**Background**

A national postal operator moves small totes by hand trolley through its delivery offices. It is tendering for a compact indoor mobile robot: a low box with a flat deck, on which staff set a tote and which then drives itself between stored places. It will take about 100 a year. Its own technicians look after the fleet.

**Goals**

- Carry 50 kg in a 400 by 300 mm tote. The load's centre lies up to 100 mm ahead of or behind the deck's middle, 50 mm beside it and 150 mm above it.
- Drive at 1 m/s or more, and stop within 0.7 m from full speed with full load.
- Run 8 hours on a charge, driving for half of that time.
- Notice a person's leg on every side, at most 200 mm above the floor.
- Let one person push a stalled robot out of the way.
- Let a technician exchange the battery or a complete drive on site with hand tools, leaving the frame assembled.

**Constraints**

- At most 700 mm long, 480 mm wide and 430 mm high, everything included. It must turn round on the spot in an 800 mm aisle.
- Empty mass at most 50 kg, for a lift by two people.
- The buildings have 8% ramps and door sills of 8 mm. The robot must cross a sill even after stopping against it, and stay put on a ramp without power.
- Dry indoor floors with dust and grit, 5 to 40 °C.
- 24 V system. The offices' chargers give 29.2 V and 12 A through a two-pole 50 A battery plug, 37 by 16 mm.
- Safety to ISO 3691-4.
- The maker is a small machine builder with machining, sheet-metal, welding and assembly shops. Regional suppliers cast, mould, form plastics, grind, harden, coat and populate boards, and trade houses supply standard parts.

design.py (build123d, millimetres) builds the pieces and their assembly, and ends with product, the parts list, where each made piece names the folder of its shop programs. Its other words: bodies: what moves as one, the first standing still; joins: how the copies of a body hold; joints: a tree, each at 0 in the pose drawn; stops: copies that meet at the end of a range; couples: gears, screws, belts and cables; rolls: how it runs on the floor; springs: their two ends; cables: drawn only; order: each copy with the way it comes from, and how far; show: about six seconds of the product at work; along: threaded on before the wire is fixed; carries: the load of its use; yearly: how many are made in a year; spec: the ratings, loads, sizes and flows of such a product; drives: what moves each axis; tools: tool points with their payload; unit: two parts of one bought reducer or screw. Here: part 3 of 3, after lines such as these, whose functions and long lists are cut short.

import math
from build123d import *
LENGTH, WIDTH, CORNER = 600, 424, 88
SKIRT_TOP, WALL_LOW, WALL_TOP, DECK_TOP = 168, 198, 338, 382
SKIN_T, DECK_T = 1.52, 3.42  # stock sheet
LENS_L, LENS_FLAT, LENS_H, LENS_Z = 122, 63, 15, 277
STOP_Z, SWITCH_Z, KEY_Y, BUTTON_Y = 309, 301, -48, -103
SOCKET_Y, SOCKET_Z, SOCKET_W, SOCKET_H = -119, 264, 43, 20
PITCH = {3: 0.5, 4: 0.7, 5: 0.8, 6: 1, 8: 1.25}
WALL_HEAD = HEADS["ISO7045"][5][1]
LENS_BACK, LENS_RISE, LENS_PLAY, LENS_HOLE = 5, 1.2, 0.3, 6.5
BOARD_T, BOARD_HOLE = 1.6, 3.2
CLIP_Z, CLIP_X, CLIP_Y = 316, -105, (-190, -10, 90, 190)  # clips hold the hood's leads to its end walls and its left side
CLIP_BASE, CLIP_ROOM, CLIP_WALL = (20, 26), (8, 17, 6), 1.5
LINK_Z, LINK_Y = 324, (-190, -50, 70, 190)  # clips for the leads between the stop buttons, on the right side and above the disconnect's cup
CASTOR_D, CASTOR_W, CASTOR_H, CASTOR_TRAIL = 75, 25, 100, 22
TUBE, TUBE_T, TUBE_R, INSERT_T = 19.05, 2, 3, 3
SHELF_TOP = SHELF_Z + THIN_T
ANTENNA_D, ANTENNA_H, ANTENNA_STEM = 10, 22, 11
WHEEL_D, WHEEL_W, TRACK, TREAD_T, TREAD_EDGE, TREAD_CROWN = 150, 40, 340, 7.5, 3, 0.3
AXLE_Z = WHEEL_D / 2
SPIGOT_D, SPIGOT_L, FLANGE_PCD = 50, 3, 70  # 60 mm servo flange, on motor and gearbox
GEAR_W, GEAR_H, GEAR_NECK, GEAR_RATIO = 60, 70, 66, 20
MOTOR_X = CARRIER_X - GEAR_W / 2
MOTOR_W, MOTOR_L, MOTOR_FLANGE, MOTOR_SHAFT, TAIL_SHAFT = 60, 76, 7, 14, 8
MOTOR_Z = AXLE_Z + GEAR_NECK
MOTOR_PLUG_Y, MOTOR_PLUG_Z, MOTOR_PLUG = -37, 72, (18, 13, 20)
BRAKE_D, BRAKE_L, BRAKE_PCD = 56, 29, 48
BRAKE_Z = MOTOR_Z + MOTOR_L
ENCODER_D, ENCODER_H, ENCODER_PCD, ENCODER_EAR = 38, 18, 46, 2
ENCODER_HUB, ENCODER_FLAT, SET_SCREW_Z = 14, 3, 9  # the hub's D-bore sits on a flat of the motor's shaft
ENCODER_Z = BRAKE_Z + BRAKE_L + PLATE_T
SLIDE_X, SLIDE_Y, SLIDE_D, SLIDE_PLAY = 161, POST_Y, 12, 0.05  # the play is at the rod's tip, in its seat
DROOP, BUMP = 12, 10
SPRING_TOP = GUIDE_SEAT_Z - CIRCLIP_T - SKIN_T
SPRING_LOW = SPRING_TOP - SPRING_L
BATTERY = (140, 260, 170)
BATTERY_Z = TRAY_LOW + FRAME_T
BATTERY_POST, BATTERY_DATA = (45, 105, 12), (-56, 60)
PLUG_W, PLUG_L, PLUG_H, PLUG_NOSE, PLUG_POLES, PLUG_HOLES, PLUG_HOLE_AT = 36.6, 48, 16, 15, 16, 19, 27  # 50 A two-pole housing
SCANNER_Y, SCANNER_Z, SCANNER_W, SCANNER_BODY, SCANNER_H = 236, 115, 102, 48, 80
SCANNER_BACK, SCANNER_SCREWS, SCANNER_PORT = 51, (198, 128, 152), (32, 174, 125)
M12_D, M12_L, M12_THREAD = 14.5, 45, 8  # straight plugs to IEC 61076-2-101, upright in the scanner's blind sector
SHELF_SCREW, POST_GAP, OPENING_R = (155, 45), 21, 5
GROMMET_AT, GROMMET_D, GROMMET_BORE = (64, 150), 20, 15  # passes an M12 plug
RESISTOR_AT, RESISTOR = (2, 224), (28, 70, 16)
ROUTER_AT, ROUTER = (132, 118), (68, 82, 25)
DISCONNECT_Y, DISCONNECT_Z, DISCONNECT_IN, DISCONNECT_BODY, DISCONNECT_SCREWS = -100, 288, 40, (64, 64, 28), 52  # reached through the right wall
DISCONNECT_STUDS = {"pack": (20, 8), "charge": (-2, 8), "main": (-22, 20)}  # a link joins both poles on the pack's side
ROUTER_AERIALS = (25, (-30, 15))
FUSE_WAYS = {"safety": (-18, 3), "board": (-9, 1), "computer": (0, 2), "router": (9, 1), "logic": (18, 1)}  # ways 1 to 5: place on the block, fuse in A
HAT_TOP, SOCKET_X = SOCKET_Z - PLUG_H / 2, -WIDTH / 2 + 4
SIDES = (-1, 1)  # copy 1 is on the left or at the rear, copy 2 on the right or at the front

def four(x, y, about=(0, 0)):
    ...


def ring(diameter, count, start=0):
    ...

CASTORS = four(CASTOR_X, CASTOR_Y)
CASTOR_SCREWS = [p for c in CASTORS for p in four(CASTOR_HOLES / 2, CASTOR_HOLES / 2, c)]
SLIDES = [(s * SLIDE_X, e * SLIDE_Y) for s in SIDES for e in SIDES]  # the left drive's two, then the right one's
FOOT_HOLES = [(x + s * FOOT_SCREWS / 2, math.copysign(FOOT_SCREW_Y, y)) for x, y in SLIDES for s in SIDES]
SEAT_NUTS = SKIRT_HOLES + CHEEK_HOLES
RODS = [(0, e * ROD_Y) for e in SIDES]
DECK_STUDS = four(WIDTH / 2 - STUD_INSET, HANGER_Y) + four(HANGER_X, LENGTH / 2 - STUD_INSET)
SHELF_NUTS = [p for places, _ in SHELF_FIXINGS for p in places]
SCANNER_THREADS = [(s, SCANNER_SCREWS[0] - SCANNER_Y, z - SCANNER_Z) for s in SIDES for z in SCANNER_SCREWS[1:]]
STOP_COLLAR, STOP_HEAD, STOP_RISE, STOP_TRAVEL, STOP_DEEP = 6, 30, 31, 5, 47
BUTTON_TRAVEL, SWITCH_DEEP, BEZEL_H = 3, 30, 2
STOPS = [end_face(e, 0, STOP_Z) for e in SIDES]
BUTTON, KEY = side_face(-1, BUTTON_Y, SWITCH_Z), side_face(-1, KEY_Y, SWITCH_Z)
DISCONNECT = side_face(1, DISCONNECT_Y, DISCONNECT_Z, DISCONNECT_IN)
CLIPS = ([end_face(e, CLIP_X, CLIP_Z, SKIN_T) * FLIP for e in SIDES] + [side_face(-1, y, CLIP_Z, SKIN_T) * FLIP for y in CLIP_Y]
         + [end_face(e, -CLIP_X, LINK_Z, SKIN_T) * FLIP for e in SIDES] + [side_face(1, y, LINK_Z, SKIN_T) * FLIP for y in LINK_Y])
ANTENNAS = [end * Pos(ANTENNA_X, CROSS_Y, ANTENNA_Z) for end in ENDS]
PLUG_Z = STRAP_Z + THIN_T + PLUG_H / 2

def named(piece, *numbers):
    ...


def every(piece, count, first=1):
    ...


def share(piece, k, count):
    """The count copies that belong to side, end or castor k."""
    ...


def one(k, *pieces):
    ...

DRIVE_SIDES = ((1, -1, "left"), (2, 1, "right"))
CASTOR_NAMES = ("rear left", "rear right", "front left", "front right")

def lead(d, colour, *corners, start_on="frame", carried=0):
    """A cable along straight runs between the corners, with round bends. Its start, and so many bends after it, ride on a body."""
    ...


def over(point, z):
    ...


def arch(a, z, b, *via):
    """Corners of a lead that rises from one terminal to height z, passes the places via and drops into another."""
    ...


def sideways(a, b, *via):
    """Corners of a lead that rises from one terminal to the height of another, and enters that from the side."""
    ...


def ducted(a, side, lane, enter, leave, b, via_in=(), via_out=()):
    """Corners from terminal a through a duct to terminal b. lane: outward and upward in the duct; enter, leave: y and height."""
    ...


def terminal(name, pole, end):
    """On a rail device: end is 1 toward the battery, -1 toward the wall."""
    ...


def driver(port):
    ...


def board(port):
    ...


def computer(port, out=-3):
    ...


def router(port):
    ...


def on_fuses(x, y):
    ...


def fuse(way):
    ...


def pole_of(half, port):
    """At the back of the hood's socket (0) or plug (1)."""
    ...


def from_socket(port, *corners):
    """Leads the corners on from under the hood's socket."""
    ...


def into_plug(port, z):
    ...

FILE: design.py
def from_switch(y, up, z):
    """Corners from the back of a switch in the left wall, inward and up to height z."""
    back = SWITCH_DEEP - WIDTH / 2
    return (back, y, SWITCH_Z + up), (back + 14, y, SWITCH_Z + up), (back + 14, y, z)


def along_wall(end, z, side=-1):
    """Corners through the clip on an end wall, round the body's corner and through the next clip on the left or right side."""
    x, y, reach = CORNER - WIDTH / 2, LENGTH / 2 - CORNER, CORNER - SKIN_T - CLIP_WALL - CLIP_ROOM[2] / 2
    places = [(CLIP_X + CLIP_BASE[0], y + reach), *[(x + u, y + v) for u, v in ring(2 * reach, 12, 90)[:4]], (x - reach, CLIP_Y[-1] - CLIP_BASE[0])]
    return [(-side * across, end * along, z) for across, along in places]


def disconnect(stud):
    return tuple((DISCONNECT * Pos(*DISCONNECT_STUDS[stud], -DISCONNECT_BODY[2])).position)


def aerial(k):
    return (ROUTER_AT[0] + ROUTER_AERIALS[0], ROUTER_AT[1] + ROUTER_AERIALS[1][k], SHELF_TOP + ROUTER[2])

def antenna(k):
    return tuple((ANTENNAS[k] * Pos(Z=-ANTENNA_STEM)).position)


def under_grommet(side, end):
    return (side * GROMMET_AT[0], end * GROMMET_AT[1], SCANNER_PORT[2] + M12_L + 22)


def from_scanner(side, end):
    """Corners from a scanner's plug toward its grommet."""
    x, y, z = SCANNER_PORT
    plug = (side * x, end * y, z + M12_L)
    return plug, over(plug, under_grommet(side, end)[2])


def phases(side):
    return (side * MOTOR_X, MOTOR_PLUG_Y, MOTOR_Z + MOTOR_PLUG_Z + MOTOR_PLUG[2])


def encoder(side, end):
    return (side * MOTOR_X, end * 8, ENCODER_Z + ENCODER_H)


def brake(side, out=0):
    """Its lead leaves rearward and outward, beside the motor's plug."""
    reach = (BRAKE_D / 2 + out) * math.cos(math.radians(45))
    return (side * (MOTOR_X + reach), -reach, BRAKE_Z + 20)


def hood_leads():
    """They stay in the hood: cut to length, clipped along its wall, and clear of the top frame."""
    lamp_y, stop_y, (stud_x, stud_y) = LENGTH / 2 - SKIN_T - LENS_BACK - BOARD_T, 22 - LENGTH / 2, DECK_STUDS[0]
    wall_x, top_z = along_wall(1, CLIP_Z)[-1][0], CLIP_Z + 6
    return [
        lead(4, "yellow", *[(x, stop_y, STOP_Z) for x in (-19, -45)], *along_wall(-1, CLIP_Z - 2), *into_plug("stop", 345)),
        lead(3, "red", *[(x, stop_y, STOP_Z + 10) for x in (-19, -45)], *along_wall(-1, CLIP_Z + 2), *into_plug("release feed", 355)),
        lead(3, "red", *[(x, stop_y + 10, STOP_Z + 10) for x in (-19, -40)], *along_wall(-1, top_z), (wall_x, KEY_Y - 40, top_z), *from_switch(KEY_Y - 5, -2, top_z)[::-1]),
        lead(3, "red", *from_switch(KEY_Y, 4, 349), *into_plug("release", 349)),
        lead(4, "grey", *from_switch(KEY_Y + 5, -2, 356), *into_plug("converter", 356)),
        lead(3, "grey", *from_switch(BUTTON_Y, 0, 338), *into_plug("panel", 338)),
        lead(3, "grey", (0, -lamp_y, LENS_Z), *[(x, stop_y, LENS_Z) for x in (0, -45)], *along_wall(-1, CLIP_Z - 6), *into_plug("rear lamp", 339)),
        lead(3, "grey", (0, lamp_y, LENS_Z), *[(x, -stop_y, LENS_Z) for x in (0, -45)], *along_wall(1, top_z), (wall_x, KEY_Y, top_z), *into_plug("front lamp", 342)),
        lead(2.5, "green", *[(stud_x + x, stud_y, DECK_TOP - 11) for x in (4, 12)], *into_plug("bond", 365)),
        # from stop button to stop button
        *[lead(d, colour, *[(x, stop_y, z) for x in (19, 45)], *along_wall(-1, high, 1), *along_wall(1, high, 1)[::-1], *[(x, -stop_y, z) for x in (45, 19)])
          for d, colour, z, high in ((4, "yellow", STOP_Z, LINK_Z - 5), (3, "red", STOP_Z + 10, LINK_Z))]]


def harness():
    """Only the battery's own leads and those of its plug lie over the battery, so it lifts out with the harness in place."""
    pole, back = PLUG_POLES / 2, PLUG_L - PLUG_NOSE / 2
    battery_top, socket_back = BATTERY_Z + BATTERY[2], SOCKET_X + PLUG_L
    cables = []
    for side, colour in ((1, "red"), (-1, "black")):  # the pack's own leads
        post = (side * BATTERY_POST[0], BATTERY_POST[1], battery_top + BATTERY_POST[2])
        cables.append(lead(5, colour, *arch(post, 262, (side * pole, 70, PLUG_Z)), (side * pole, back, PLUG_Z)))
    return cables + [
        # drive power
        lead(5, "red", (pole, -back, PLUG_Z), *sideways((pole, -75, PLUG_Z), disconnect("pack"), (41, -80))),
        lead(5, "black", (-pole, -back, PLUG_Z), *arch((-pole, -100, PLUG_Z), 286, terminal("minus", 0, 1), (109, -146))),
        lead(5, "red", *sideways(terminal("main", 0, 1), disconnect("main"), (131, -122))),
        lead(5, "red", *arch(terminal("main", 0, -1), 302, terminal("first", 1, -1))),
        lead(5, "red", *arch(terminal("first", 2, 1), 292, terminal("second", 3, 1))),
        lead(3, "red", *arch(terminal("second", 1, 1), 286, terminal("precharge", 0, 1))),
        lead(3, "red", *arch(terminal("precharge", 0, -1), 286, terminal("second", 1, -1))),
        lead(5, "red", *ducted(terminal("second", 3, -1), 1, (2, 16), (18, 303), (134, 271), driver("plus"))),
        lead(5, "black", *ducted(terminal("minus", 2, -1), 1, (6, 11), (-146, 289), (150, 278), driver("minus"))),
        lead(4, "black", *arch(driver("resistor"), 268, (*RESISTOR_AT, SHELF_TOP + RESISTOR[2]))),
        # charging
        lead(4, "red", (socket_back, SOCKET_Y + pole, SOCKET_Z), *arch((socket_back + 15, SOCKET_Y + pole, SOCKET_Z), 327, terminal("charge", 0, 1), (-143, -264))),
        lead(4, "black", (socket_back, SOCKET_Y - pole, SOCKET_Z), *arch((socket_back + 15, SOCKET_Y - pole, SOCKET_Z), 310, terminal("minus", 2, 1), (-141, -158))),
        lead(4, "red", *arch(terminal("charge", 0, -1), 289, terminal("diode", 0, -1))),
        lead(4, "red", *sideways(terminal("diode", 1, 1), disconnect("charge"), (132, -102))),
        # control rail
        lead(5, "red", *arch(terminal("first", 2, -1), 297, terminal("control", 1, 1), (36, -226))),
        lead(3, "red", *arch(terminal("control", 1, -1), 287, terminal("converter", 2, -1))),
        lead(3, "black", *arch(terminal("minus", 1, -1), 290, terminal("converter", 1, -1), (110, -255))),
        lead(5, "grey", *arch(terminal("converter", 2, 1), 290, on_fuses(-14, -24), (42, -166))),
        lead(4, "grey", *arch(fuse("safety"), 320, terminal("safety", 3, -1), (95, -131))),
        lead(3, "grey", *ducted(fuse("board"), -1, (-8, 9), (-90, 295), (102, 252), board("power"), [(60, -176), (-140, -156)])),
        lead(4, "grey", *ducted(fuse("computer"), 1, (2, 21), (28, 271), (77, 290), computer("power", 14), via_out=[(22, 178)]), computer("power")),
        lead(3, "grey", *ducted(fuse("router"), 1, (7, 17), (-20, 264), (29, 260), router("power"), [(149, -50)])),
        lead(3, "grey", *ducted(fuse("logic"), 1, (1, 22), (94, 275), (125, 265), driver("logic"), [(143, -58)])),
        # brake release
        lead(3, "red", *from_socket("release feed", *arch((-76, -154, 263), 282, terminal("control", 0, 1)))),
        lead(3, "red", *from_socket("release", *arch((-103, -138, 267), 286, terminal("release", 1, 1)))),
        lead(3, "black", *arch(terminal("minus", 0, -1), 308, terminal("release", 1, -1))),
        lead(4, "yellow", *arch(terminal("release", 0, -1), 325, terminal("safety", 2, -1))),
        # stop circuit
        lead(3, "yellow", *arch(terminal("safety", 5, -1), 304, terminal("first", 0, -1), (17, -240))),
        lead(3, "yellow", *arch(terminal("safety", 6, -1), 301, terminal("second", 2, -1), (-50, -259))),
        lead(3, "yellow", *arch(terminal("safety", 4, -1), 312, terminal("diode", 0, 1), (-16, -245))),
        lead(5, "yellow", *from_scanner(-1, -1), *arch(under_grommet(-1, -1), 304, terminal("safety", 6, 1))),
        lead(5, "yellow", *from_scanner(-1, 1), *ducted(under_grommet(-1, 1), -1, (-2, 22), (42, 278), (5, 320), terminal("safety", 3, 1), via_out=[(-157, -50), (-153, -133)])),
        lead(4, "yellow", *ducted(terminal("safety", 0, 1), -1, (8, 22), (-60, 305), (80, 272), driver("enable"), [(-165, -102)])),
        lead(3, "yellow", *ducted(terminal("safety", 1, 1), -1, (3, 22), (-57, 298), (11, 265), board("safety"), [(-159, -147)])),
        # network, CAN and antennas
        lead(5, "green", *from_scanner(1, -1), *ducted(under_grommet(1, -1), 1, (-6, 8), (-170, 265), (13, 265), router("rear scanner"))),
        lead(5, "green", *from_scanner(1, 1), *arch(under_grommet(1, 1), 264, router("front scanner"))),
        lead(5, "green", *ducted(terminal("safety", 1, -1), 1, (-2, 22), (-39, 325), (-8, 280), router("safety"), [(70, -147)])),
        lead(5, "green", computer("network"), *arch(computer("network", 16), 273, router("computer"), (14, 188))),
        lead(3, "violet", *arch(board("computer"), 260, computer("can", 12)), computer("can")),
        lead(3, "violet", *arch(board("driver"), 273, driver("can"), (-102, 142))),
        lead(3, "violet", *arch((*BATTERY_DATA, battery_top), 260, computer("battery", 12)), computer("battery")),
        lead(3, "black", *ducted(aerial(0), 1, (8, 22), (24, 265), (-16, 325), antenna(0))),
        lead(3, "black", *arch(aerial(1), 318, antenna(1), (20, 175))),
        # from the hood's socket
        lead(4, "yellow", *from_socket("stop", *arch((-150, -150, 264), 306, terminal("safety", 4, 1)))),
        lead(3, "grey", *from_socket("converter", *arch((-100, -130, 259), 278, terminal("converter", 0, 1)))),
        lead(4, "grey", *ducted(pole_of(0, "panel"), -1, (-2, 11), (-61, 264), (75, 260), board("panel"), [(-149, -92)])),
        lead(3, "grey", *ducted(pole_of(0, "front lamp"), -1, (-8, 13), (-33, 256), (12, 256), board("front lamp"), [(-143, -76)])),
        lead(3, "grey", *ducted(pole_of(0, "rear lamp"), -1, (-4, 17), (2, 260), (46, 260), board("rear lamp"), [(-167, -27)])),
        lead(2.5, "green", *arch(pole_of(0, "bond"), 245, (-SHELF_SCREW[0], -SHELF_SCREW[1], SHELF_TOP + 2.75), (-136, -78))),
        # drives: tall loops take up the slide's travel and let the module sink; beyond them the leads are tied into the duct
        lead(8, "orange", *ducted(phases(-1), -1, (-6, 22), (106, 337), (156, 296), driver("motor 1")), start_on="left carrier"),
        lead(5, "green", *ducted(encoder(-1, 1), -1, (-7, 22), (67, 330), (98, 279), driver("encoder 1")), start_on="left carrier"),
        lead(4, "yellow", *ducted(encoder(-1, -1), -1, (-4, 22), (-25, 330), (-57, 301), terminal("safety", 2, 1), via_out=[(-145, -143)]), start_on="left carrier"),
        lead(3, "black", brake(-1), *ducted(brake(-1, 12), -1, (-8, 22), (2, 322), (-31, 282), terminal("release", 0, 1), via_out=[(-148, -132), (-100, -144)]), start_on="left carrier", carried=1),
        lead(8, "orange", *ducted(phases(1), 1, (-5, 8), (30, 339), (90, 283), driver("motor 2")), start_on="right carrier"),
        lead(5, "green", *ducted(encoder(1, 1), 1, (-4, 15), (100, 332), (159, 272), driver("encoder 2")), start_on="right carrier"),
        lead(4, "yellow", *ducted(encoder(1, -1), 1, (3, 22), (-18, 331), (-49, 330), terminal("safety", 5, 1), via_out=[(36, -167)]), start_on="right carrier"),
        lead(3, "black", brake(1), *ducted(brake(1, 12), 1, (-7, 22), (-8, 322), (-163, 316), terminal("release", 2, 1)), start_on="right carrier", carried=1),
        *hood_leads()]


# ---- Order of assembly
def put(names, way=(0, 0, 1), travel=40):
    return {"put": [names] if isinstance(names, str) else names, "from": list(way), "travel": travel}


def group(name, *steps):
    return {"group": name, "steps": list(steps)}


ABOVE, BELOW = (0, 0, 1), (0, 0, -1)
WALL_WAYS = [((-1, 0, 0), 1, 4), ((1, 0, 0), 5, 4), ((0, -1, 0), 9, 3), ((0, 1, 0), 12, 3)]  # way out, first screw, screws


def opposite(way):
    return tuple(-v for v in way)


def castor_steps(k):
    return [put(one(k, "Castor plate", "Castor fork", "Castor wheel"), BELOW, 80), put(share("Castor screw", k, 4), BELOW, 15)]


def drive_steps(k, side, name):
    """The module is built with its springs on the bench and held by four screws from below. Unscrewed, it sinks 125 on its leads, and its wheel comes off under the skirt."""
    out, inward = (side, 0, 0), (-side, 0, 0)
    inner, outer = share("Bearing inner ring", k, 2), share("Bearing outer ring", k, 2)
    guides = (2 * k - 1, 2 * k)
    return [
        group(f"{name} axle", put(f"Axle-{k}"), put([inner[0], outer[0]], inward, 70), put([inner[1], outer[1]], out, 50), put(f"Gearbox key-{k}", (0, side, 0), 10)),
        group(f"{name} wheel", put(f"Wheel hub-{k}"), {"put": [f"Tread-{k}"], "in_place": "poured"}),  # injection moulded onto the hub
        *[group(f"guide {n}", put(f"Guide rod-{n}"), put(f"Droop stop-{n}", BELOW, 10), put(f"Guide foot-{n}", BELOW), put(f"Guide screw-{n}", BELOW)) for n in guides],
        group(f"{name} drive", put(f"Carrier-{k}"), put(share("Ball bush", k, 2), ABOVE, 75), put(share("Bush spacer", k, 2), ABOVE, 45), put(share("Ball bush", k + 2, 2)),
              put(share("Spring plate", k, 2)), *[put(f"@guide {n}", BELOW, 130) for n in guides],
              put(share("Bump stop", k, 2), ABOVE, 45), put(share("Spring", k, 2), ABOVE, 55), put(share("Spring plate", k + 2, 2), ABOVE, 15), put(share("Circlip", k, 2), ABOVE, 10),
              put(f"@{name} axle", inward, 70), put(one(k, "Gearbox housing", "Gearbox output", "Gearbox pinion"), inward, 60), put(share("Gearbox screw", k, 4), out),
              put(f"Shaft seal-{k}", out), put(f"Seal sleeve-{k}", out), put(f"Wheel key-{k}", (0, side, 0), 10), put(f"@{name} wheel", out, 60),
              put(f"Wheel washer-{k}", out), put(f"Wheel screw-{k}", out),
              put(one(k, "Motor case", "Motor rotor")), put(share("Motor screw", k, 4), ABOVE, 80),
              put(one(k, "Brake body", "Brake armature", "Brake disc"), ABOVE, 55), put(f"Encoder plate-{k}"), put(share("Brake screw", k, 3), ABOVE, 45),
              put(one(k, "Encoder body", "Encoder disc")), put(share("Encoder screw", k, 2)), put(f"Set screw-{k}", (0, -1, 0), 20)),
        put(f"@{name} drive", BELOW, 260), put(share("Foot screw", k, 4), BELOW, 15), put(f"Motor plug-{k}", ABOVE, 65)]


def connector_steps(k, way, half):
    return group(f"connector {k}", put(f"Connector bracket-{k}"), put(share("Connector nut", k, 2), opposite(way), 10), put(half, way), put(share("Connector screw", k, 2), way, 15))


def scanner_steps(k, end):
    screws, brackets = share("Scanner screw", k, 4), share("Scanner bracket", k, 2)
    return [group(f"scanner {k}", put(one(k, "Scanner housing", "Scanner head", "Scanner plug")), put(brackets[0], (-1, 0, 0)), put(brackets[1], (1, 0, 0)),
                  put(screws[:2], (-end, 0, 0)), put(screws[2:], (end, 0, 0)), put(share("Sensor plug", k, 2))),
            put(f"@scanner {k}", BELOW, 200), put(share("Bracket screw", k, 4), BELOW, 15)]


def lamp_steps(k, end, lens):
    inward = (0, -end, 0)
    return [put(f"{lens}-1", inward), put(f"Lamp board-{k}", inward), put(share("Lamp nut", k, 2), inward)]


def stop_steps(k, end):
    out, inward = (0, end, 0), (0, -end, 0)
    return [put(one(k, "Stop body", "Stop head"), out), put(f"Stop nut-{k}", inward), put(f"Stop contacts-{k}", inward)]


RAIL_DEVICES = ["End clamp-1", "Safety controller-1", "Release relay-1", "Converter-1", "Control breaker-1", "Precharge resistor-1", "Contactor-2", "Contactor-1",
                "Main breaker-1", "Charge module-1", "Charge breaker-1", "Minus block-1", "End clamp-2"]
ORDER = [
    put("Battery tray-1"), put("Castor bridge-1", (0, -1, 0)), put("Castor bridge-2", (0, 1, 0)), put(every("Stringer", 2)),
    put(every("Post", 4), ABOVE, 60), put(every("Guide seat", 4), ABOVE, 200), put(every("Outrigger", 4), ABOVE, 165), put(every("Side rail", 2), ABOVE, 165), put(every("Tube insert", 4)),
    put(every("Castor nut", len(CASTOR_SCREWS)) + every("Seat nut", len(SEAT_NUTS))),
    *[{"put": share("Ledge nut", k, 4), "path": [[0, 0, 6], [side * 50, 0, 0]]} for k, side, _ in DRIVE_SIDES],
    put(every("Anchor nut", 2) + every("Rail nut", 4), BELOW), put(every("Battery pad", 6, 3), ABOVE, 70),
    put(every("Tie rod", 2)), *[put(share("Rod nut", k, 2), ABOVE, 135) for k in (1, 2, 3)],
    group("skirt", put("Skirt-1"), put(every("Skirt bracket", 4), BELOW, 130), put("Skirt lip-1")),
    put("@skirt", BELOW, 180), put(every("Skirt screw", 8), BELOW, 15), *[step for k in (1, 2, 3, 4) for step in castor_steps(k)],
    group("socket", put("Socket bracket-1"), put(every("Plug stud", 2, 3), BELOW), put("Charging socket-1"), put(every("Plug nut", 2, 3))),
    group("disconnect", put("Disconnect stand-1"), put(["Disconnect body-1", "Disconnect knob-1"], (-1, 0, 0), 45), put(every("Disconnect screw", 4), (1, 0, 0))),
    connector_steps(1, ABOVE, "Hood socket-1"),
    group("shelf", put("Shelf-1"), *[put(every("Wall nut", count, first), opposite(way), 10) for way, first, count in WALL_WAYS],
          put(every("Shelf nut", len(SHELF_NUTS)), BELOW), put(every("Standoff", 4), BELOW), put(every("Grommet", 4), ABOVE, 10),
          put(every("Edge trim", 2), (0, 1, 0), 10), put(every("Edge trim", 2, 3), (0, -1, 0), 10),
          put(["Computer-1", "Motor controller-1", "Braking resistor-1", "Router-1", "Fuse block-1", "Device rail-1", *every("Cable duct", 2)]),
          put("@socket"), put("@disconnect"), put("@connector 1"), put(every("Device screw", len(SHELF_NUTS))),
          *[put(device, ABOVE, 30) for device in RAIL_DEVICES], put("Interface board-1"), put(every("Board screw", 4))),
    put("@shelf", ABOVE, 145), put(every("Shelf screw", 4)),
    group("top frame", put(every("Deck rail", 2)), put(every("Cross tube", 2)), put(every("Antenna tab", 2)),
          put(every("Antenna", 2)), put(every("Antenna nut", 2), BELOW)),
    put("@top frame"), put(every("Top frame screw", 4)),
    # Drives, scanners and battery go in and out with skirt, shelf and top frame in place
    *[step for drive in DRIVE_SIDES for step in drive_steps(*drive)], *scanner_steps(1, -1), *scanner_steps(2, 1),
    group("strap", put("Battery strap-1"), put(every("Plug stud", 2), BELOW), put(every("Battery pad", 2), BELOW), put("Battery plug-1"), put(every("Plug nut", 2))),
    put("Battery-1", ABOVE, 350), put("@strap", ABOVE, 180), put(every("Wing nut", 2)), put("Battery plug-2", (0, 1, 0), 25),
    connector_steps(2, BELOW, "Hood plug-1"),
    group("deck", put("Deck-1"), put(every("Deck stud", 8) + every("Bracket stud", 2), BELOW)),
    group("hood", put("Wall-1"), put(every("Hanger", 4) + every("End hanger", 2), ABOVE, 60), put(share("Lamp stud", 1, 2), (0, 1, 0)), put(share("Lamp stud", 2, 2), (0, -1, 0)),
          put("Index pin-1", (0, -1, 0)), put(named("Cable clip", 1, 7), (0, 1, 0)), put(named("Cable clip", 2, 8), (0, -1, 0)),
          put(every("Cable clip", len(CLIP_Y), 3), (1, 0, 0)), put(every("Cable clip", len(LINK_Y), 9), (-1, 0, 0)),
          *lamp_steps(1, -1, "Rear lens"), *lamp_steps(2, 1, "Front lens"),
          *stop_steps(1, -1), *stop_steps(2, 1),
          put(["Button body-1", "Button cap-1"], (-1, 0, 0)), put("Button nut-1", (1, 0, 0)),
          put(["Key switch body-1", "Key barrel-1"], (-1, 0, 0)), put("Key switch nut-1", (1, 0, 0)),
          put("Shoulder-1", ABOVE, 50), put("@deck"), put(every("Deck nut", 8), BELOW, 15), put("@connector 2", BELOW), put(every("Bracket nut", 2), BELOW, 15)),
    put("@hood", ABOVE, 200), *[put(every("Wall screw", count, first), way, 15) for way, first, count in WALL_WAYS]]


# ---- Pieces
def made(name, material, finish, folder=None, **more):
    return {name: {"folder": folder or name.lower().replace(" ", "_"), "material": material, "finish": finish, **more}}


def bought(what, material, finish, grams, **more):
    return {"bought": what, "material": material, "finish": finish, "grams": grams, **more}


def thread(d, start, end, male=False, pitch=None):
    return {"male": male, "d": d, "pitch": pitch or PITCH[d], "from": list(start), "to": list(end)}


STEEL, SHEET_ALU, BAR_ALU = "mild steel S235", "aluminium 5052-H32", "aluminium 6061-T6"
ORANGE, GREY, FRAME = "#d2701a paint", "#484848 paint", "#1d2428 paint"
CASTOR = "swivel castor, top plate 60 x 60, 75 x 25 polyurethane, 50 kg"
GEARBOX = "right-angle hypoid gearbox 20:1, 60 mm motor flange, hollow shaft 17, 25 N m, sealed"
MOTOR = "brushless servo motor 24 V 200 W, 0.64 N m, 3000 rpm, 60 mm flange, second shaft end, with its latching plug"
BRAKE = "spring-applied brake 0.3 N m, 24 V 7 W, bore 8, 56 x 29"
ENCODER = "incremental encoder 1024 lines, two independent channels with their own 5 V supplies, D-bore 8"
SCANNER = "safety laser scanner 275 degrees, 24 V 4 W, 102 x 101 x 80"
STOP_BUTTON = "emergency stop button 22 mm, 30 mm round head, twist release, 3 NC"
PUSH_BUTTON = "panel push button 22 mm, momentary, flat cap 15, 5 A, lit 24 V"
KEY_SWITCH = "panel key switch 19 mm, flush, 3 positions, spring return from the left one to the middle, 3 poles, 2 A"
ISOLATOR = "two-pole battery disconnect switch 48 V 100 A, recessed, with removable knob"
HOOD_CONNECTOR = "blind-mate panel connector pair, 20 poles, 5 A, keyed, 2 mm of float"
FUSE_BLOCK = "blade fuse block 32 V, five ways with minus bus, fuses: " + ", ".join(f"{amps} A in way {n} ({way})" for n, (way, (_, amps)) in enumerate(FUSE_WAYS.items(), 1))

PIECES = {
    **made("Deck", SHEET_ALU, ORANGE), **made("Shoulder", "ABS", GREY), **made("Wall", SHEET_ALU, ORANGE), **made("Hanger", SHEET_ALU, ORANGE), **made("End hanger", SHEET_ALU, ORANGE),
    **made("Rear lens", "acrylic", "#d80606 plastic", "lens"), **made("Front lens", "acrylic", "white plastic", "lens"),
    **made("Lamp board", "FR4", "white"), **made("Interface board", "FR4", "green"),
    **made("Skirt", "steel DC01", GREY), **made("Skirt lip", "steel DC01", GREY), **made("Skirt bracket", "steel DC01", GREY),
    **made("Battery tray", STEEL, FRAME), **made("Castor bridge", STEEL, FRAME), **made("Stringer", STEEL, FRAME), **made("Guide seat", STEEL, FRAME), **made("Antenna tab", STEEL, FRAME),
    **made("Post", STEEL, FRAME), **made("Outrigger", STEEL, FRAME), **made("Side rail", STEEL, FRAME), **made("Cross tube", STEEL, FRAME), **made("Deck rail", STEEL, FRAME),
    **made("Shelf", SHEET_ALU, "aluminium"), **made("Socket bracket", SHEET_ALU, FRAME), **made("Scanner bracket", STEEL, FRAME), **made("Disconnect stand", STEEL, FRAME),
    **made("Battery strap", "steel DC01", "zinc steel"), **made("Battery pad", "foam", "black foam"), **made("Connector bracket", SHEET_ALU, "aluminium"),
    **made("Carrier", BAR_ALU, "anodised aluminium"), **made("Axle", "alloy steel 42CrMo4", "blackened steel"), **made("Seal sleeve", "stainless steel 303", "stainless steel"),
    **made("Wheel hub", BAR_ALU, "aluminium"), **made("Tread", "TPU", "#3a3a3a plastic"), **made("Encoder plate", SHEET_ALU, "aluminium"),
    **made("Guide rod", "bearing steel 100Cr6", "bright steel"), **made("Guide foot", STEEL, "zinc steel"), **made("Bush spacer", BAR_ALU, "aluminium"),
    **made("Spring", "spring steel", "blackened spring steel"), **made("Spring plate", "steel DC01", "zinc steel"),

    "Castor plate": bought(CASTOR, STEEL, "zinc steel", 110), "Castor fork": bought(CASTOR, STEEL, "zinc steel", 130), "Castor wheel": bought(CASTOR, "polyurethane on PA6", "#55636b plastic", 90),
    "Gearbox housing": bought(GEARBOX, "aluminium A380", "#8d9499 paint", 700, threads=[thread(5, (x, y, 0), (x, y, -13)) for x, y in ring(FLANGE_PCD, 4, 45)]
                              + [thread(4, (x, GEAR_NECK, z - GEAR_W / 2), (x, GEAR_NECK - 12, z - GEAR_W / 2)) for x, z in ring(FLANGE_PCD, 4, 45)]),
    "Gearbox output": bought(GEARBOX, "case-hardening steel 16MnCr5", "steel", 400), "Gearbox pinion": bought(GEARBOX, "case-hardening steel 16MnCr5", "steel", 90),
    "Motor case": bought(MOTOR, "steel", "black paint", 720, threads=[thread(3, (x, y, MOTOR_L), (x, y, MOTOR_L - 9)) for x, y in ring(BRAKE_PCD, 3, 90)]),
    "Motor rotor": bought(MOTOR, "steel C45", "steel", 300), "Motor plug": bought(MOTOR, "PBT-GF30", "black plastic", 10),
    "Brake body": bought(BRAKE, STEEL, "zinc steel", 254), "Brake armature": bought(BRAKE, STEEL, "grey steel", 51), "Brake disc": bought(BRAKE, "steel hub, aluminium disc with linings", "black linings", 25),
    "Encoder body": bought(ENCODER, "PBT-GF30", "black plastic", 25), "Encoder disc": bought(ENCODER, "aluminium", "aluminium", 5, threads=[thread(3, (0, -ENCODER_HUB / 2, SET_SCREW_Z), (0, -ENCODER_FLAT, SET_SCREW_Z))]),
    "Bearing inner ring": {"bought": "BEARING 6004"}, "Bearing outer ring": {"bought": "BEARING 6004"},  # 6004-2RS, sealed and greased for life
    "Shaft seal": bought("rotary shaft seal 25 x 37 x 7, type A, nbr", "rubber", "black rubber", 8),
    "Ball bush": bought("linear ball bush 12 x 21 x 30, standard, 410 N", "bearing steel", "bright steel", 32),
    "Circlip": bought("shaft circlip DIN 471 12 x 1, groove 11.5 x 1.1", "spring steel", "blackened spring steel", 0.5),
    "Wheel key": bought("parallel key DIN6885 A 6 x 6 x 16, steel C45", "steel C45", "bright steel", 4.2),
    "Gearbox key": bought("parallel key DIN6885 A 5 x 5 x 25, steel C45", "steel C45", "bright steel", 4.7),
    "Wheel washer": bought("hardened clamping washer DIN 6340, 8.4 x 23 x 4", "steel C45", "blackened steel", 11.3),
    "Bump stop": bought("rubber sleeve 18 x 30 for a 12 mm rod, 70 Shore A", "rubber", "black rubber", 5),
    "Droop stop": bought("rubber washer 20 x 2 for a 12 mm rod, 70 Shore A", "rubber", "black rubber", 0.5),
    "Tube insert": bought("weld-in threaded insert M8 for 19 mm square tube", STEEL, FRAME, 23, threads=[thread(8, (0, 0, INSERT_T), (0, 0, -12))]),

    "Battery": bought("LiFePO4 battery pack 25.6 V 30 Ah, with 60 A fuse, protection board, thermistor, shunt, data lead and sunk handle", "ABS", "#1f2f4a plastic", 7000),
    "Battery plug": bought("pair of two-pole battery connectors 50 A", "PC", "grey plastic", 35),
    "Charging socket": bought("two-pole battery connector 50 A", "PC", "#77726f plastic", 35),
    "Scanner housing": bought(SCANNER, "aluminium A380", "#d9a400 paint", 500, threads=[thread(5, (s * SCANNER_W / 2, y, z), (s * (SCANNER_W / 2 - 9), y, z)) for s, y, z in SCANNER_THREADS]),
    "Scanner head": bought(SCANNER, "PC", "black plastic", 120),
    "Scanner plug": bought(SCANNER, "PBT-GF30", "black plastic", 50, threads=[
        thread(12, *[(s * SCANNER_PORT[0], SCANNER_PORT[1] - SCANNER_Y, SCANNER_PORT[2] - SCANNER_Z + z) for z in (0, M12_THREAD)], True, 1) for s in SIDES]),
    "Sensor plug": bought("straight moulded M12 cable plug, keyed", "TPU", "black plastic", 12, threads=[thread(12, (0, 0, 0), (0, 0, M12_THREAD + 1), pitch=1)]),
    "Computer": bought("fanless computer 24 V 25 W with CAN port", "aluminium", "#30343a paint", 750),
    "Motor controller": bought("two-axis brushless motor controller 24 V, 2 x 20 A, with logic supply input, safe torque off, brake chopper, encoder inputs and CAN", "aluminium", "#24508c paint", 420),
    "Braking resistor": bought("braking resistor 2.2 ohm, 200 J, in an aluminium case", "aluminium", "aluminium", 70),
    "Router": bought("dual-band wireless router 24 V 6 W, four network ports, two antenna sockets", "aluminium", "aluminium", 150),
    "Antenna": bought("dual-band stub antenna on an M6 stud, with coaxial lead", "TPE", "black plastic", 6, threads=[thread(6, (0, 0, 0), (0, 0, -ANTENNA_STEM), True)]),
    "Fuse block": bought(FUSE_BLOCK, "PA6", "black plastic", 75),
    "Disconnect body": bought(ISOLATOR, "PA6-GF30", "black plastic", 210, threads=[thread(4, (x, y, 0), (x, y, -9)) for x, y in four(DISCONNECT_SCREWS / 2, DISCONNECT_SCREWS / 2)]),
    "Disconnect knob": bought(ISOLATOR, "PA6-GF30", "red plastic", 20),
    "Hood socket": bought(HOOD_CONNECTOR, "PA6", "grey plastic", 25), "Hood plug": bought(HOOD_CONNECTOR, "PA6", "black plastic", 25),
    "Cable clip": bought("self-adhesive cable clip 20 x 26, for a bundle of 17 x 6", "PA6", "white plastic", 1.3),
    "Charge module": bought("charge input module 30 V 20 A: ideal diode and charger-sensing relay, rail clip", "PA6", "green plastic", 80),
    "Precharge resistor": bought("precharge resistor 33 ohm, 20 J, rail clip", "PA6", "grey plastic", 35),
    "Release relay": bought("relay 2 A with forcibly guided contacts, coil 24 V with diode, rail clip", "PA6", "orange plastic", 70),
    "Edge trim": bought("self-adhesive rubber edge trim, U 7 x 4, for 2 mm sheet", "rubber", "black rubber", 1.3),
    "Device rail": bought("top-hat rail EN 60715 35 x 7.5 x 336", "galvanised steel DX51D", "zinc steel", 112),
    "Minus block": bought("distribution block 80 A with rail clip", "PA6", "blue plastic", 70),
    "Main breaker": bought("circuit breaker 32 A DC with rail clip", "PA6", "white plastic", 120),
    "Charge breaker": bought("circuit breaker 16 A DC with rail clip", "PA6", "white plastic", 120),
    "Control breaker": bought("circuit breaker 6 A DC with rail clip", "PA6", "white plastic", 120),
    "End clamp": bought("end clamp for top-hat rail 35, 8 wide", "PA6", "grey plastic", 8),
    "Contactor": bought("contactor 40 A at 24 V DC, coil 24 V 3 W with diode, mirror contact, rail clip", "PA6", "#6d7378 plastic", 240),
    "Converter": bought("DC converter 18 to 36 V in, 24 V 100 W out, remote on input, rail clip", "PC", "#3d4145 plastic", 230),
    "Safety controller": bought("two-channel safety controller 24 V 3 W with speed monitor, encoder supplies and 2 A outputs, rail clip", "PC", "yellow plastic", 300),
    "Cable duct": bought("slotted cable duct 25 x 25 x 200", "PVC", "grey plastic", 25),
    "Grommet": bought("push-in rubber grommet for a 20 mm hole, 20 x 15, 2 mm panel", "rubber", "black rubber", 1.7),
    "Stop body": bought(STOP_BUTTON, "zinc", "chrome", 30, threads=[thread(22, (0, 0, 0), (0, 0, -13), True, 1.5)]),
    "Stop head": bought(STOP_BUTTON, "PA6", "#dc0808 plastic", 12), "Stop contacts": bought(STOP_BUTTON, "PA6", "grey plastic", 39),
    "Stop nut": bought(STOP_BUTTON, "zinc", "zinc", 5, threads=[thread(22, (0, 0, 0), (0, 0, -3), pitch=1.5)]),
    "Button body": bought(PUSH_BUTTON, "stainless steel 304", "stainless steel", 29, threads=[thread(22, (0, 0, 0), (0, 0, -16), True, 1)]),
    "Button cap": bought(PUSH_BUTTON, "stainless steel 304", "stainless steel", 5),
    "Button nut": bought(PUSH_BUTTON, "nickel brass", "nickel", 5, threads=[thread(22, (0, 0, 0), (0, 0, -3), pitch=1)]),
    "Key switch body": bought(KEY_SWITCH, "zinc", "nickel", 26, threads=[thread(19, (0, 0, 0), (0, 0, -16), True, 1)]),
    "Key barrel": bought(KEY_SWITCH, "zinc", "nickel", 14),
    "Key switch nut": bought(KEY_SWITCH, "nickel brass", "nickel", 4, threads=[thread(19, (0, 0, 0), (0, 0, -3), pitch=1)]),

    "Deck stud": bought("weld stud M5 x 12, ISO 13918 PT, aluminium", SHEET_ALU, "aluminium", 0.7, threads=[thread(5, (0, 0, 2), (0, 0, 12), True)]),
    "Lamp stud": bought("weld stud M4 x 16, ISO 13918 PT, aluminium", SHEET_ALU, "aluminium", 0.6, threads=[thread(4, (0, 0, 2), (0, 0, 16), True)]),
    "Bracket stud": bought("weld stud M4 x 10, ISO 13918 PT, aluminium", SHEET_ALU, "aluminium", 0.4, threads=[thread(4, (0, 0, 1.5), (0, 0, 10), True)]),
    "Index pin": bought("plain weld pin 5 x 10, ISO 13918 UT, aluminium", SHEET_ALU, "aluminium", 0.6),
    "Wall screw": {"bought": "ISO7045 M5x8", "finish": "dark grey steel"},
    # Screws inside go in with medium thread locker; nuts on studs are locknuts, and the tie rods' nuts lock each other
    **{name: {"bought": size} for size, names in {
        "ISO7380 M3x6": ("Encoder screw", "Board screw"), "ISO7380 M3x8": ("Connector screw",), "ISO7380 M4x8": ("Device screw",), "ISO7380 M4x10": ("Disconnect screw",), "ISO7380 M6x12": ("Castor screw",),
        "ISO7380 M8x16": ("Wheel screw",), "ISO7380 M5x8": ("Shelf screw",), "ISO7380 M5x10": ("Scanner screw", "Bracket screw", "Skirt screw", "Foot screw"),
        "ISO4026 M3x4": ("Set screw",), "ISO4762 M3x40": ("Brake screw",), "ISO4762 M4x16": ("Motor screw",), "ISO4762 M5x20": ("Gearbox screw",),
        "ISO7380 M6x16": ("Guide screw",), "ISO4762 M8x16": ("Top frame screw",),
        "ROD M6x140": ("Tie rod",), "ISO4032 M6": ("Rod nut", "Antenna nut"), "DIN315 M6": ("Wing nut",),
        "ISO7040 M5": ("Deck nut",), "ISO10511 M4": ("Lamp nut", "Bracket nut"), "ISO10511 M3": ("Plug nut",),
        "STUD M3x25": ("Plug stud",), "CLINCH M3": ("Connector nut",), "CLINCH M4": ("Shelf nut",), "CLINCH M5": ("Seat nut", "Ledge nut", "Rail nut", "Wall nut"),
        "CLINCH M6": ("Castor nut", "Anchor nut"), "STANDOFF M3x10": ("Standoff",)}.items() for name in names}}


# ---- Joins, bodies and joints
def joined(names, other, how):
    return [[name, other, how] for name in names]


def clinched(nut, places):
    """Nuts in the castor bridges."""
    return [[f"{nut}-{k}", f"Castor bridge-{1 + (y > 0)}", "press"] for k, (_, y) in enumerate(places, 1)]


JOINS = [  # MIG on the frame, TIG on skirt and hood, stud welds on deck and wall
    *joined(every("Castor bridge", 2) + every("Post", 4), "Battery tray-1", "weld"),
    *[[stringer, bridge, "weld"] for stringer in every("Stringer", 2) for bridge in every("Castor bridge", 2)],
    *[[*one(k, piece, "Post"), "weld"] for k in (1, 2, 3, 4) for piece in ("Tube insert", "Guide seat", "Outrigger")],
    *[join for k in (1, 2) for join in (
        *joined(share("Guide seat", k, 2), f"Stringer-{k}", "weld"), *joined(share("Outrigger", k, 2), f"Side rail-{k}", "weld"),
        *joined([*every("Deck rail", 2), f"Antenna tab-{k}"], f"Cross tube-{k}", "weld"))],
    *joined(["Skirt lip-1", *every("Skirt bracket", 4)], "Skirt-1", "weld"),
    *joined(every("Hanger", 4) + every("End hanger", 2) + every("Lamp stud", 4) + ["Index pin-1"], "Wall-1", "weld"), *joined(every("Deck stud", 8) + every("Bracket stud", 2), "Deck-1", "weld"),
    # These nuts, studs and standoffs are clinched: pressed until the sheet flows into their undercut
    *[[f"Rail nut-{k}", f"Side rail-{1 + (x > 0)}", "press"] for k, (x, _) in enumerate(four(*SHELF_SCREW), 1)],
    *clinched("Castor nut", CASTOR_SCREWS), *clinched("Anchor nut", RODS), *clinched("Seat nut", SEAT_NUTS), *clinched("Ledge nut", FOOT_HOLES),
    *[[nut, f"Connector bracket-{k}", "press"] for k in (1, 2) for nut in share("Connector nut", k, 2)],
    *joined(every("Wall nut", 14) + every("Shelf nut", len(SHELF_NUTS)) + every("Standoff", 4), "Shelf-1", "press"),
    *joined(every("Plug stud", 2), "Battery strap-1", "press"), *joined(every("Plug stud", 2, 3), "Socket bracket-1", "press"),
    *joined(every("Battery pad", 2), "Battery strap-1", "glue"), *joined(every("Battery pad", 4, 5), "Battery tray-1", "glue"),
    ["Battery pad-3", "Castor bridge-1", "glue"], ["Battery pad-4", "Castor bridge-2", "glue"], *joined(every("Edge trim", 4), "Shelf-1", "glue"), *joined(every("Cable clip", len(CLIPS)), "Wall-1", "glue"),
    *joined(RAIL_DEVICES, "Device rail-1", "snap"), ["Battery plug-2", "Battery plug-1", "snap"],
    *[join for k in (1, 2) for join in (
        [*one(k, "Shaft seal", "Carrier"), "press"], *joined(share("Bearing inner ring", k, 2), f"Axle-{k}", "press"), [*one(k, "Tread", "Wheel hub"), "overmould"])],
    *[[*one(k, piece, "Guide rod"), how] for k in (1, 2, 3, 4) for piece, how in (("Bump stop", "press"), ("Droop stop", "press"), ("Circlip", "snap"))]]

BODIES = {"frame": [], "stop": ["Stop head-1"], "front stop": ["Stop head-2"], "start": ["Button cap-1"], "key": ["Key barrel-1"], "disconnect": ["Disconnect knob-1"]}
JOINTS = [
    {"name": "stop", "type": "slide", "on": "frame", "moves": "stop", "at": list(STOPS[0].position), "axis": [0, 1, 0], "range": [0, STOP_TRAVEL]},
    {"name": "front stop", "type": "slide", "on": "frame", "moves": "front stop", "at": list(STOPS[1].position), "axis": [0, -1, 0], "range": [0, STOP_TRAVEL]},
    {"name": "start", "type": "slide", "on": "frame", "moves": "start", "at": list(BUTTON.position), "axis": [1, 0, 0], "range": [0, BUTTON_TRAVEL]},
    {"name": "key", "type": "hinge", "on": "frame", "moves": "key", "at": list(KEY.position), "axis": [1, 0, 0], "range": [-45, 45]},
    {"name": "disconnect", "type": "hinge", "on": "frame", "moves": "disconnect", "at": list(DISCONNECT.position), "axis": [1, 0, 0], "range": [0, 90]}]


def hinge(name, on, point, axis, **more):
    return {"name": name, "type": "hinge", "on": on, "moves": name, "at": list(point), "axis": list(axis), **more}


for k, side, name in DRIVE_SIDES:
    BODIES[f"{name} carrier"] = [
        *one(k, "Carrier", "Shaft seal", "Gearbox housing", "Motor case", "Motor plug", "Brake body", "Brake armature", "Encoder plate", "Encoder body"),
        *share("Ball bush", k, 2), *share("Ball bush", k + 2, 2), *share("Bush spacer", k, 2), *share("Spring plate", k, 2),
        *share("Bearing outer ring", k, 2), *share("Gearbox screw", k, 4), *share("Motor screw", k, 4), *share("Brake screw", k, 3), *share("Encoder screw", k, 2)]
    BODIES[f"{name} wheel"] = [*one(k, "Axle", "Seal sleeve", "Wheel key", "Gearbox key", "Wheel hub", "Tread", "Wheel washer", "Wheel screw", "Gearbox output"), *share("Bearing inner ring", k, 2)]
    BODIES[f"{name} rotor"] = one(k, "Motor rotor", "Gearbox pinion", "Brake disc", "Encoder disc", "Set screw")
    JOINTS += [{"name": f"{name} slide", "type": "slide", "on": "frame", "moves": f"{name} carrier", "at": [side * SLIDE_X, 0, AXLE_Z], "axis": [0, 0, 1], "range": [-DROOP, BUMP]},
               hinge(f"{name} wheel", f"{name} carrier", (side * TRACK / 2, 0, AXLE_Z), (-1, 0, 0)),
               hinge(f"{name} rotor", f"{name} carrier", (side * MOTOR_X, 0, MOTOR_Z), (0, 0, side))]
for k, (name, (x, y)) in enumerate(zip(CASTOR_NAMES, CASTORS), 1):
    BODIES[f"{name} swivel"], BODIES[f"{name} castor"] = [f"Castor fork-{k}"], [f"Castor wheel-{k}"]
    JOINTS += [hinge(f"{name} swivel", "frame", (x, y, CASTOR_H), (0, 0, 1)),
               hinge(f"{name} castor", f"{name} swivel", (x, y - CASTOR_TRAIL, CASTOR_D / 2), (-1, 0, 0))]


def swivels(angle):
    return {f"{name} swivel": angle for name in CASTOR_NAMES}

product = {
    "name": "Compact box mobile robot",
    "yearly": 100,
    "pieces": PIECES,
    "bodies": BODIES,
    "joins": JOINS,
    "joints": JOINTS,
    "stops": [{"joint": f"{name} slide", "at": end, "between": between} for k, _, name in DRIVE_SIDES
              for end, between in ((-DROOP, [f"Carrier-{k}", f"Droop stop-{2 * k}"]), (BUMP, one(2 * k, "Spring plate", "Bump stop")))],
    "springs": [{"copy": f"Spring-{n}", "from": ["frame", [x, y, SPRING_TOP]], "to": ["left carrier" if x < 0 else "right carrier", [x, y, SPRING_LOW]]} for n, (x, y) in enumerate(SLIDES, 1)],
    "couples": [{"follows": f"{name} rotor", "drive": f"{name} wheel", "ratio": GEAR_RATIO, "between": one(k, "Gearbox pinion", "Gearbox output"), "unit": True} for k, _, name in DRIVE_SIDES],
    # 0.64 N m x 20 x 0.87 gives 11 N m; the controller's 15 A limit gives 15 N m; 3000 rpm gives 900 degrees a second, 1.18 m/s
    # The brakes give 6 N m, or 80 N at a tyre that is pressed down with 155: at a grip of 0.6 they stop 93 kg in 0.43 m without a skid,
    # also with one castor on a mat, and they hold it on 8 % twice over. The controller starts at 0.5 m/s2 and keeps to 1 m/s2 in curves;
    # slopes to 8 % and sills to 10 are taken at 0.5 m/s, with ramps half as steep
    "drives": [{"joint": f"{name} wheel", "by": one(k, "Motor case", "Motor rotor"), "rated": 11, "peak": 15, "speed": 900, "brake": True} for k, _, name in DRIVE_SIDES],
    "rolls": {"along": [0, 1, 0], "wheels": [[f"{name} wheel", f"Tread-{k}"] for k, _, name in DRIVE_SIDES] + [[f"{name} castor", f"Castor wheel-{k}"] for k, name in enumerate(CASTOR_NAMES, 1)]},
    # The load's centre lies at most 100 ahead of or behind the deck's middle, 50 beside it and 150 above it.
    "tools": [{"on": "Deck-1", "at": [0, 0, DECK_TOP], "payload_kg": 50}],
    "carries": [{"on": ["Deck-1"], "newtons": 500}],
    # Rails
    #   battery, 25.6 V, 32 A: pack > plug > disconnect, first pole > main breaker; 6 mm2 red and black, minus to the minus block
    #   charge, 29.2 V, 16 A: side socket > charge breaker > the charge module's diode > disconnect, second pole > pack; 2.5 mm2.
    #     The diode leaves the socket dead without a charger, and the disconnect parts pack, charger and loads from each other
    #   drive, 25.6 V, 2 x 15 A peak: main breaker > two contactors in series > motor controller; 6 mm2 in the right duct.
    #     The first closes 0.4 s before the second, across which 33 ohm charge the controller's 2000 uF at under 0.8 A.
    #     Each contactor's inlets are bridged, and its outlets; the first one's inlets also feed the control breaker
    #   control, 24 V, 4 A: 6 A control breaker > converter > fuse block; grey two-core. It stays on through every stop
    #     way 1, 1.33 A on a 3 A fuse: safety controller, and through it scanners, contactor coils, brakes and its encoder channels; 0.5 mm2
    #     way 2, 0.15 A on a 1 A fuse: interface board, with lamps and button ring; 0.25 mm2
    #     way 3, 1.04 A on a 2 A fuse: computer; 0.5 mm2
    #     way 4, 0.25 A on a 1 A fuse: router; 0.25 mm2
    #     way 5, 0.25 A on a 1 A fuse: the motor controller's logic and its encoder channels; 0.25 mm2
    #   brake release, 25.6 V, 0.7 A: control breaker > both stop buttons, third NC > key, while it is held against its spring > release relay,
    #     coil and contacts alike; red and black. Letting go of the key or pressing a stop button closes the brakes, even if the relay sticks
    #   logic, 5 V and 3.3 V, 0.2 A: on the interface board
    # Loads and inputs
    #   motors, 15 A peak: controller outputs 1 and 2; orange, 3 x 2.5 mm2 with Hall leads
    #   braking resistor, 14 A at 31 V: the controller's chopper, when the pack is full or cut off; black two-core
    #   brakes, 0.3 A each: the release relay's changeover contacts, which rest on the safety controller's brake output; black two-core
    #   encoders, 5 V: one channel is fed and read by the motor controller, green; the other by the safety controller, yellow
    #   scanners, 24 V, 0.2 A: supply and safety outputs at the safety controller, yellow; data to the router, green
    #   stop buttons in series, first two NC of each, and scanners: safety controller. It orders a ramp of 1.5 m/s2, and at standstill, after 0.9 s or if the ramp
    #     isn't kept it takes away the torque (yellow, to the motor controller), both contactor coils (yellow) and the brakes' supply
    #   a charger's voltage at the socket, or the release relay, opens a contact to the safety controller, which keeps the drives off; yellow
    #   key (brakes released while held, off, run): one pole feeds the release relay, red; one switches the converter on and one tells the interface board, grey.
    #     With no supply at all the brakes slip at a push of about 180 N
    #   start button, 24 V: interface board, and on to the safety controller's reset; lamps: interface board; grey
    #   stop buttons, key, start button, lamps and bond: through the hood's plug and socket. A lifted hood opens the stop circuit and the brake release
    #   CAN, violet: computer, interface board, motor controller; the battery reports charge and temperature on a lead of its own
    #   antennas: router, black coaxial
    #   bond against static, green: a deck stud to a shelf screw
    "cables": harness(),
    "order": ORDER,
    "show": [{"move": {"key": 45, "start": BUTTON_TRAVEL}, "seconds": 0.4}, {"move": {"start": 0}, "light": True, "seconds": 0.2},
             {"move": {"roll": 600}, "seconds": 1.8},
             {"move": swivels(180), "seconds": 0.7}, {"move": {"roll": 0}, "seconds": 1.8}, {"move": {"stop": STOP_TRAVEL}, "seconds": 0.3}],
    "spec": {"grams": 44000, "size": [WIDTH + 2 * WALL_HEAD, LENGTH + 2 * STOP_RISE, DECK_TOP], "volts": 24, "run_hours": 8},
}
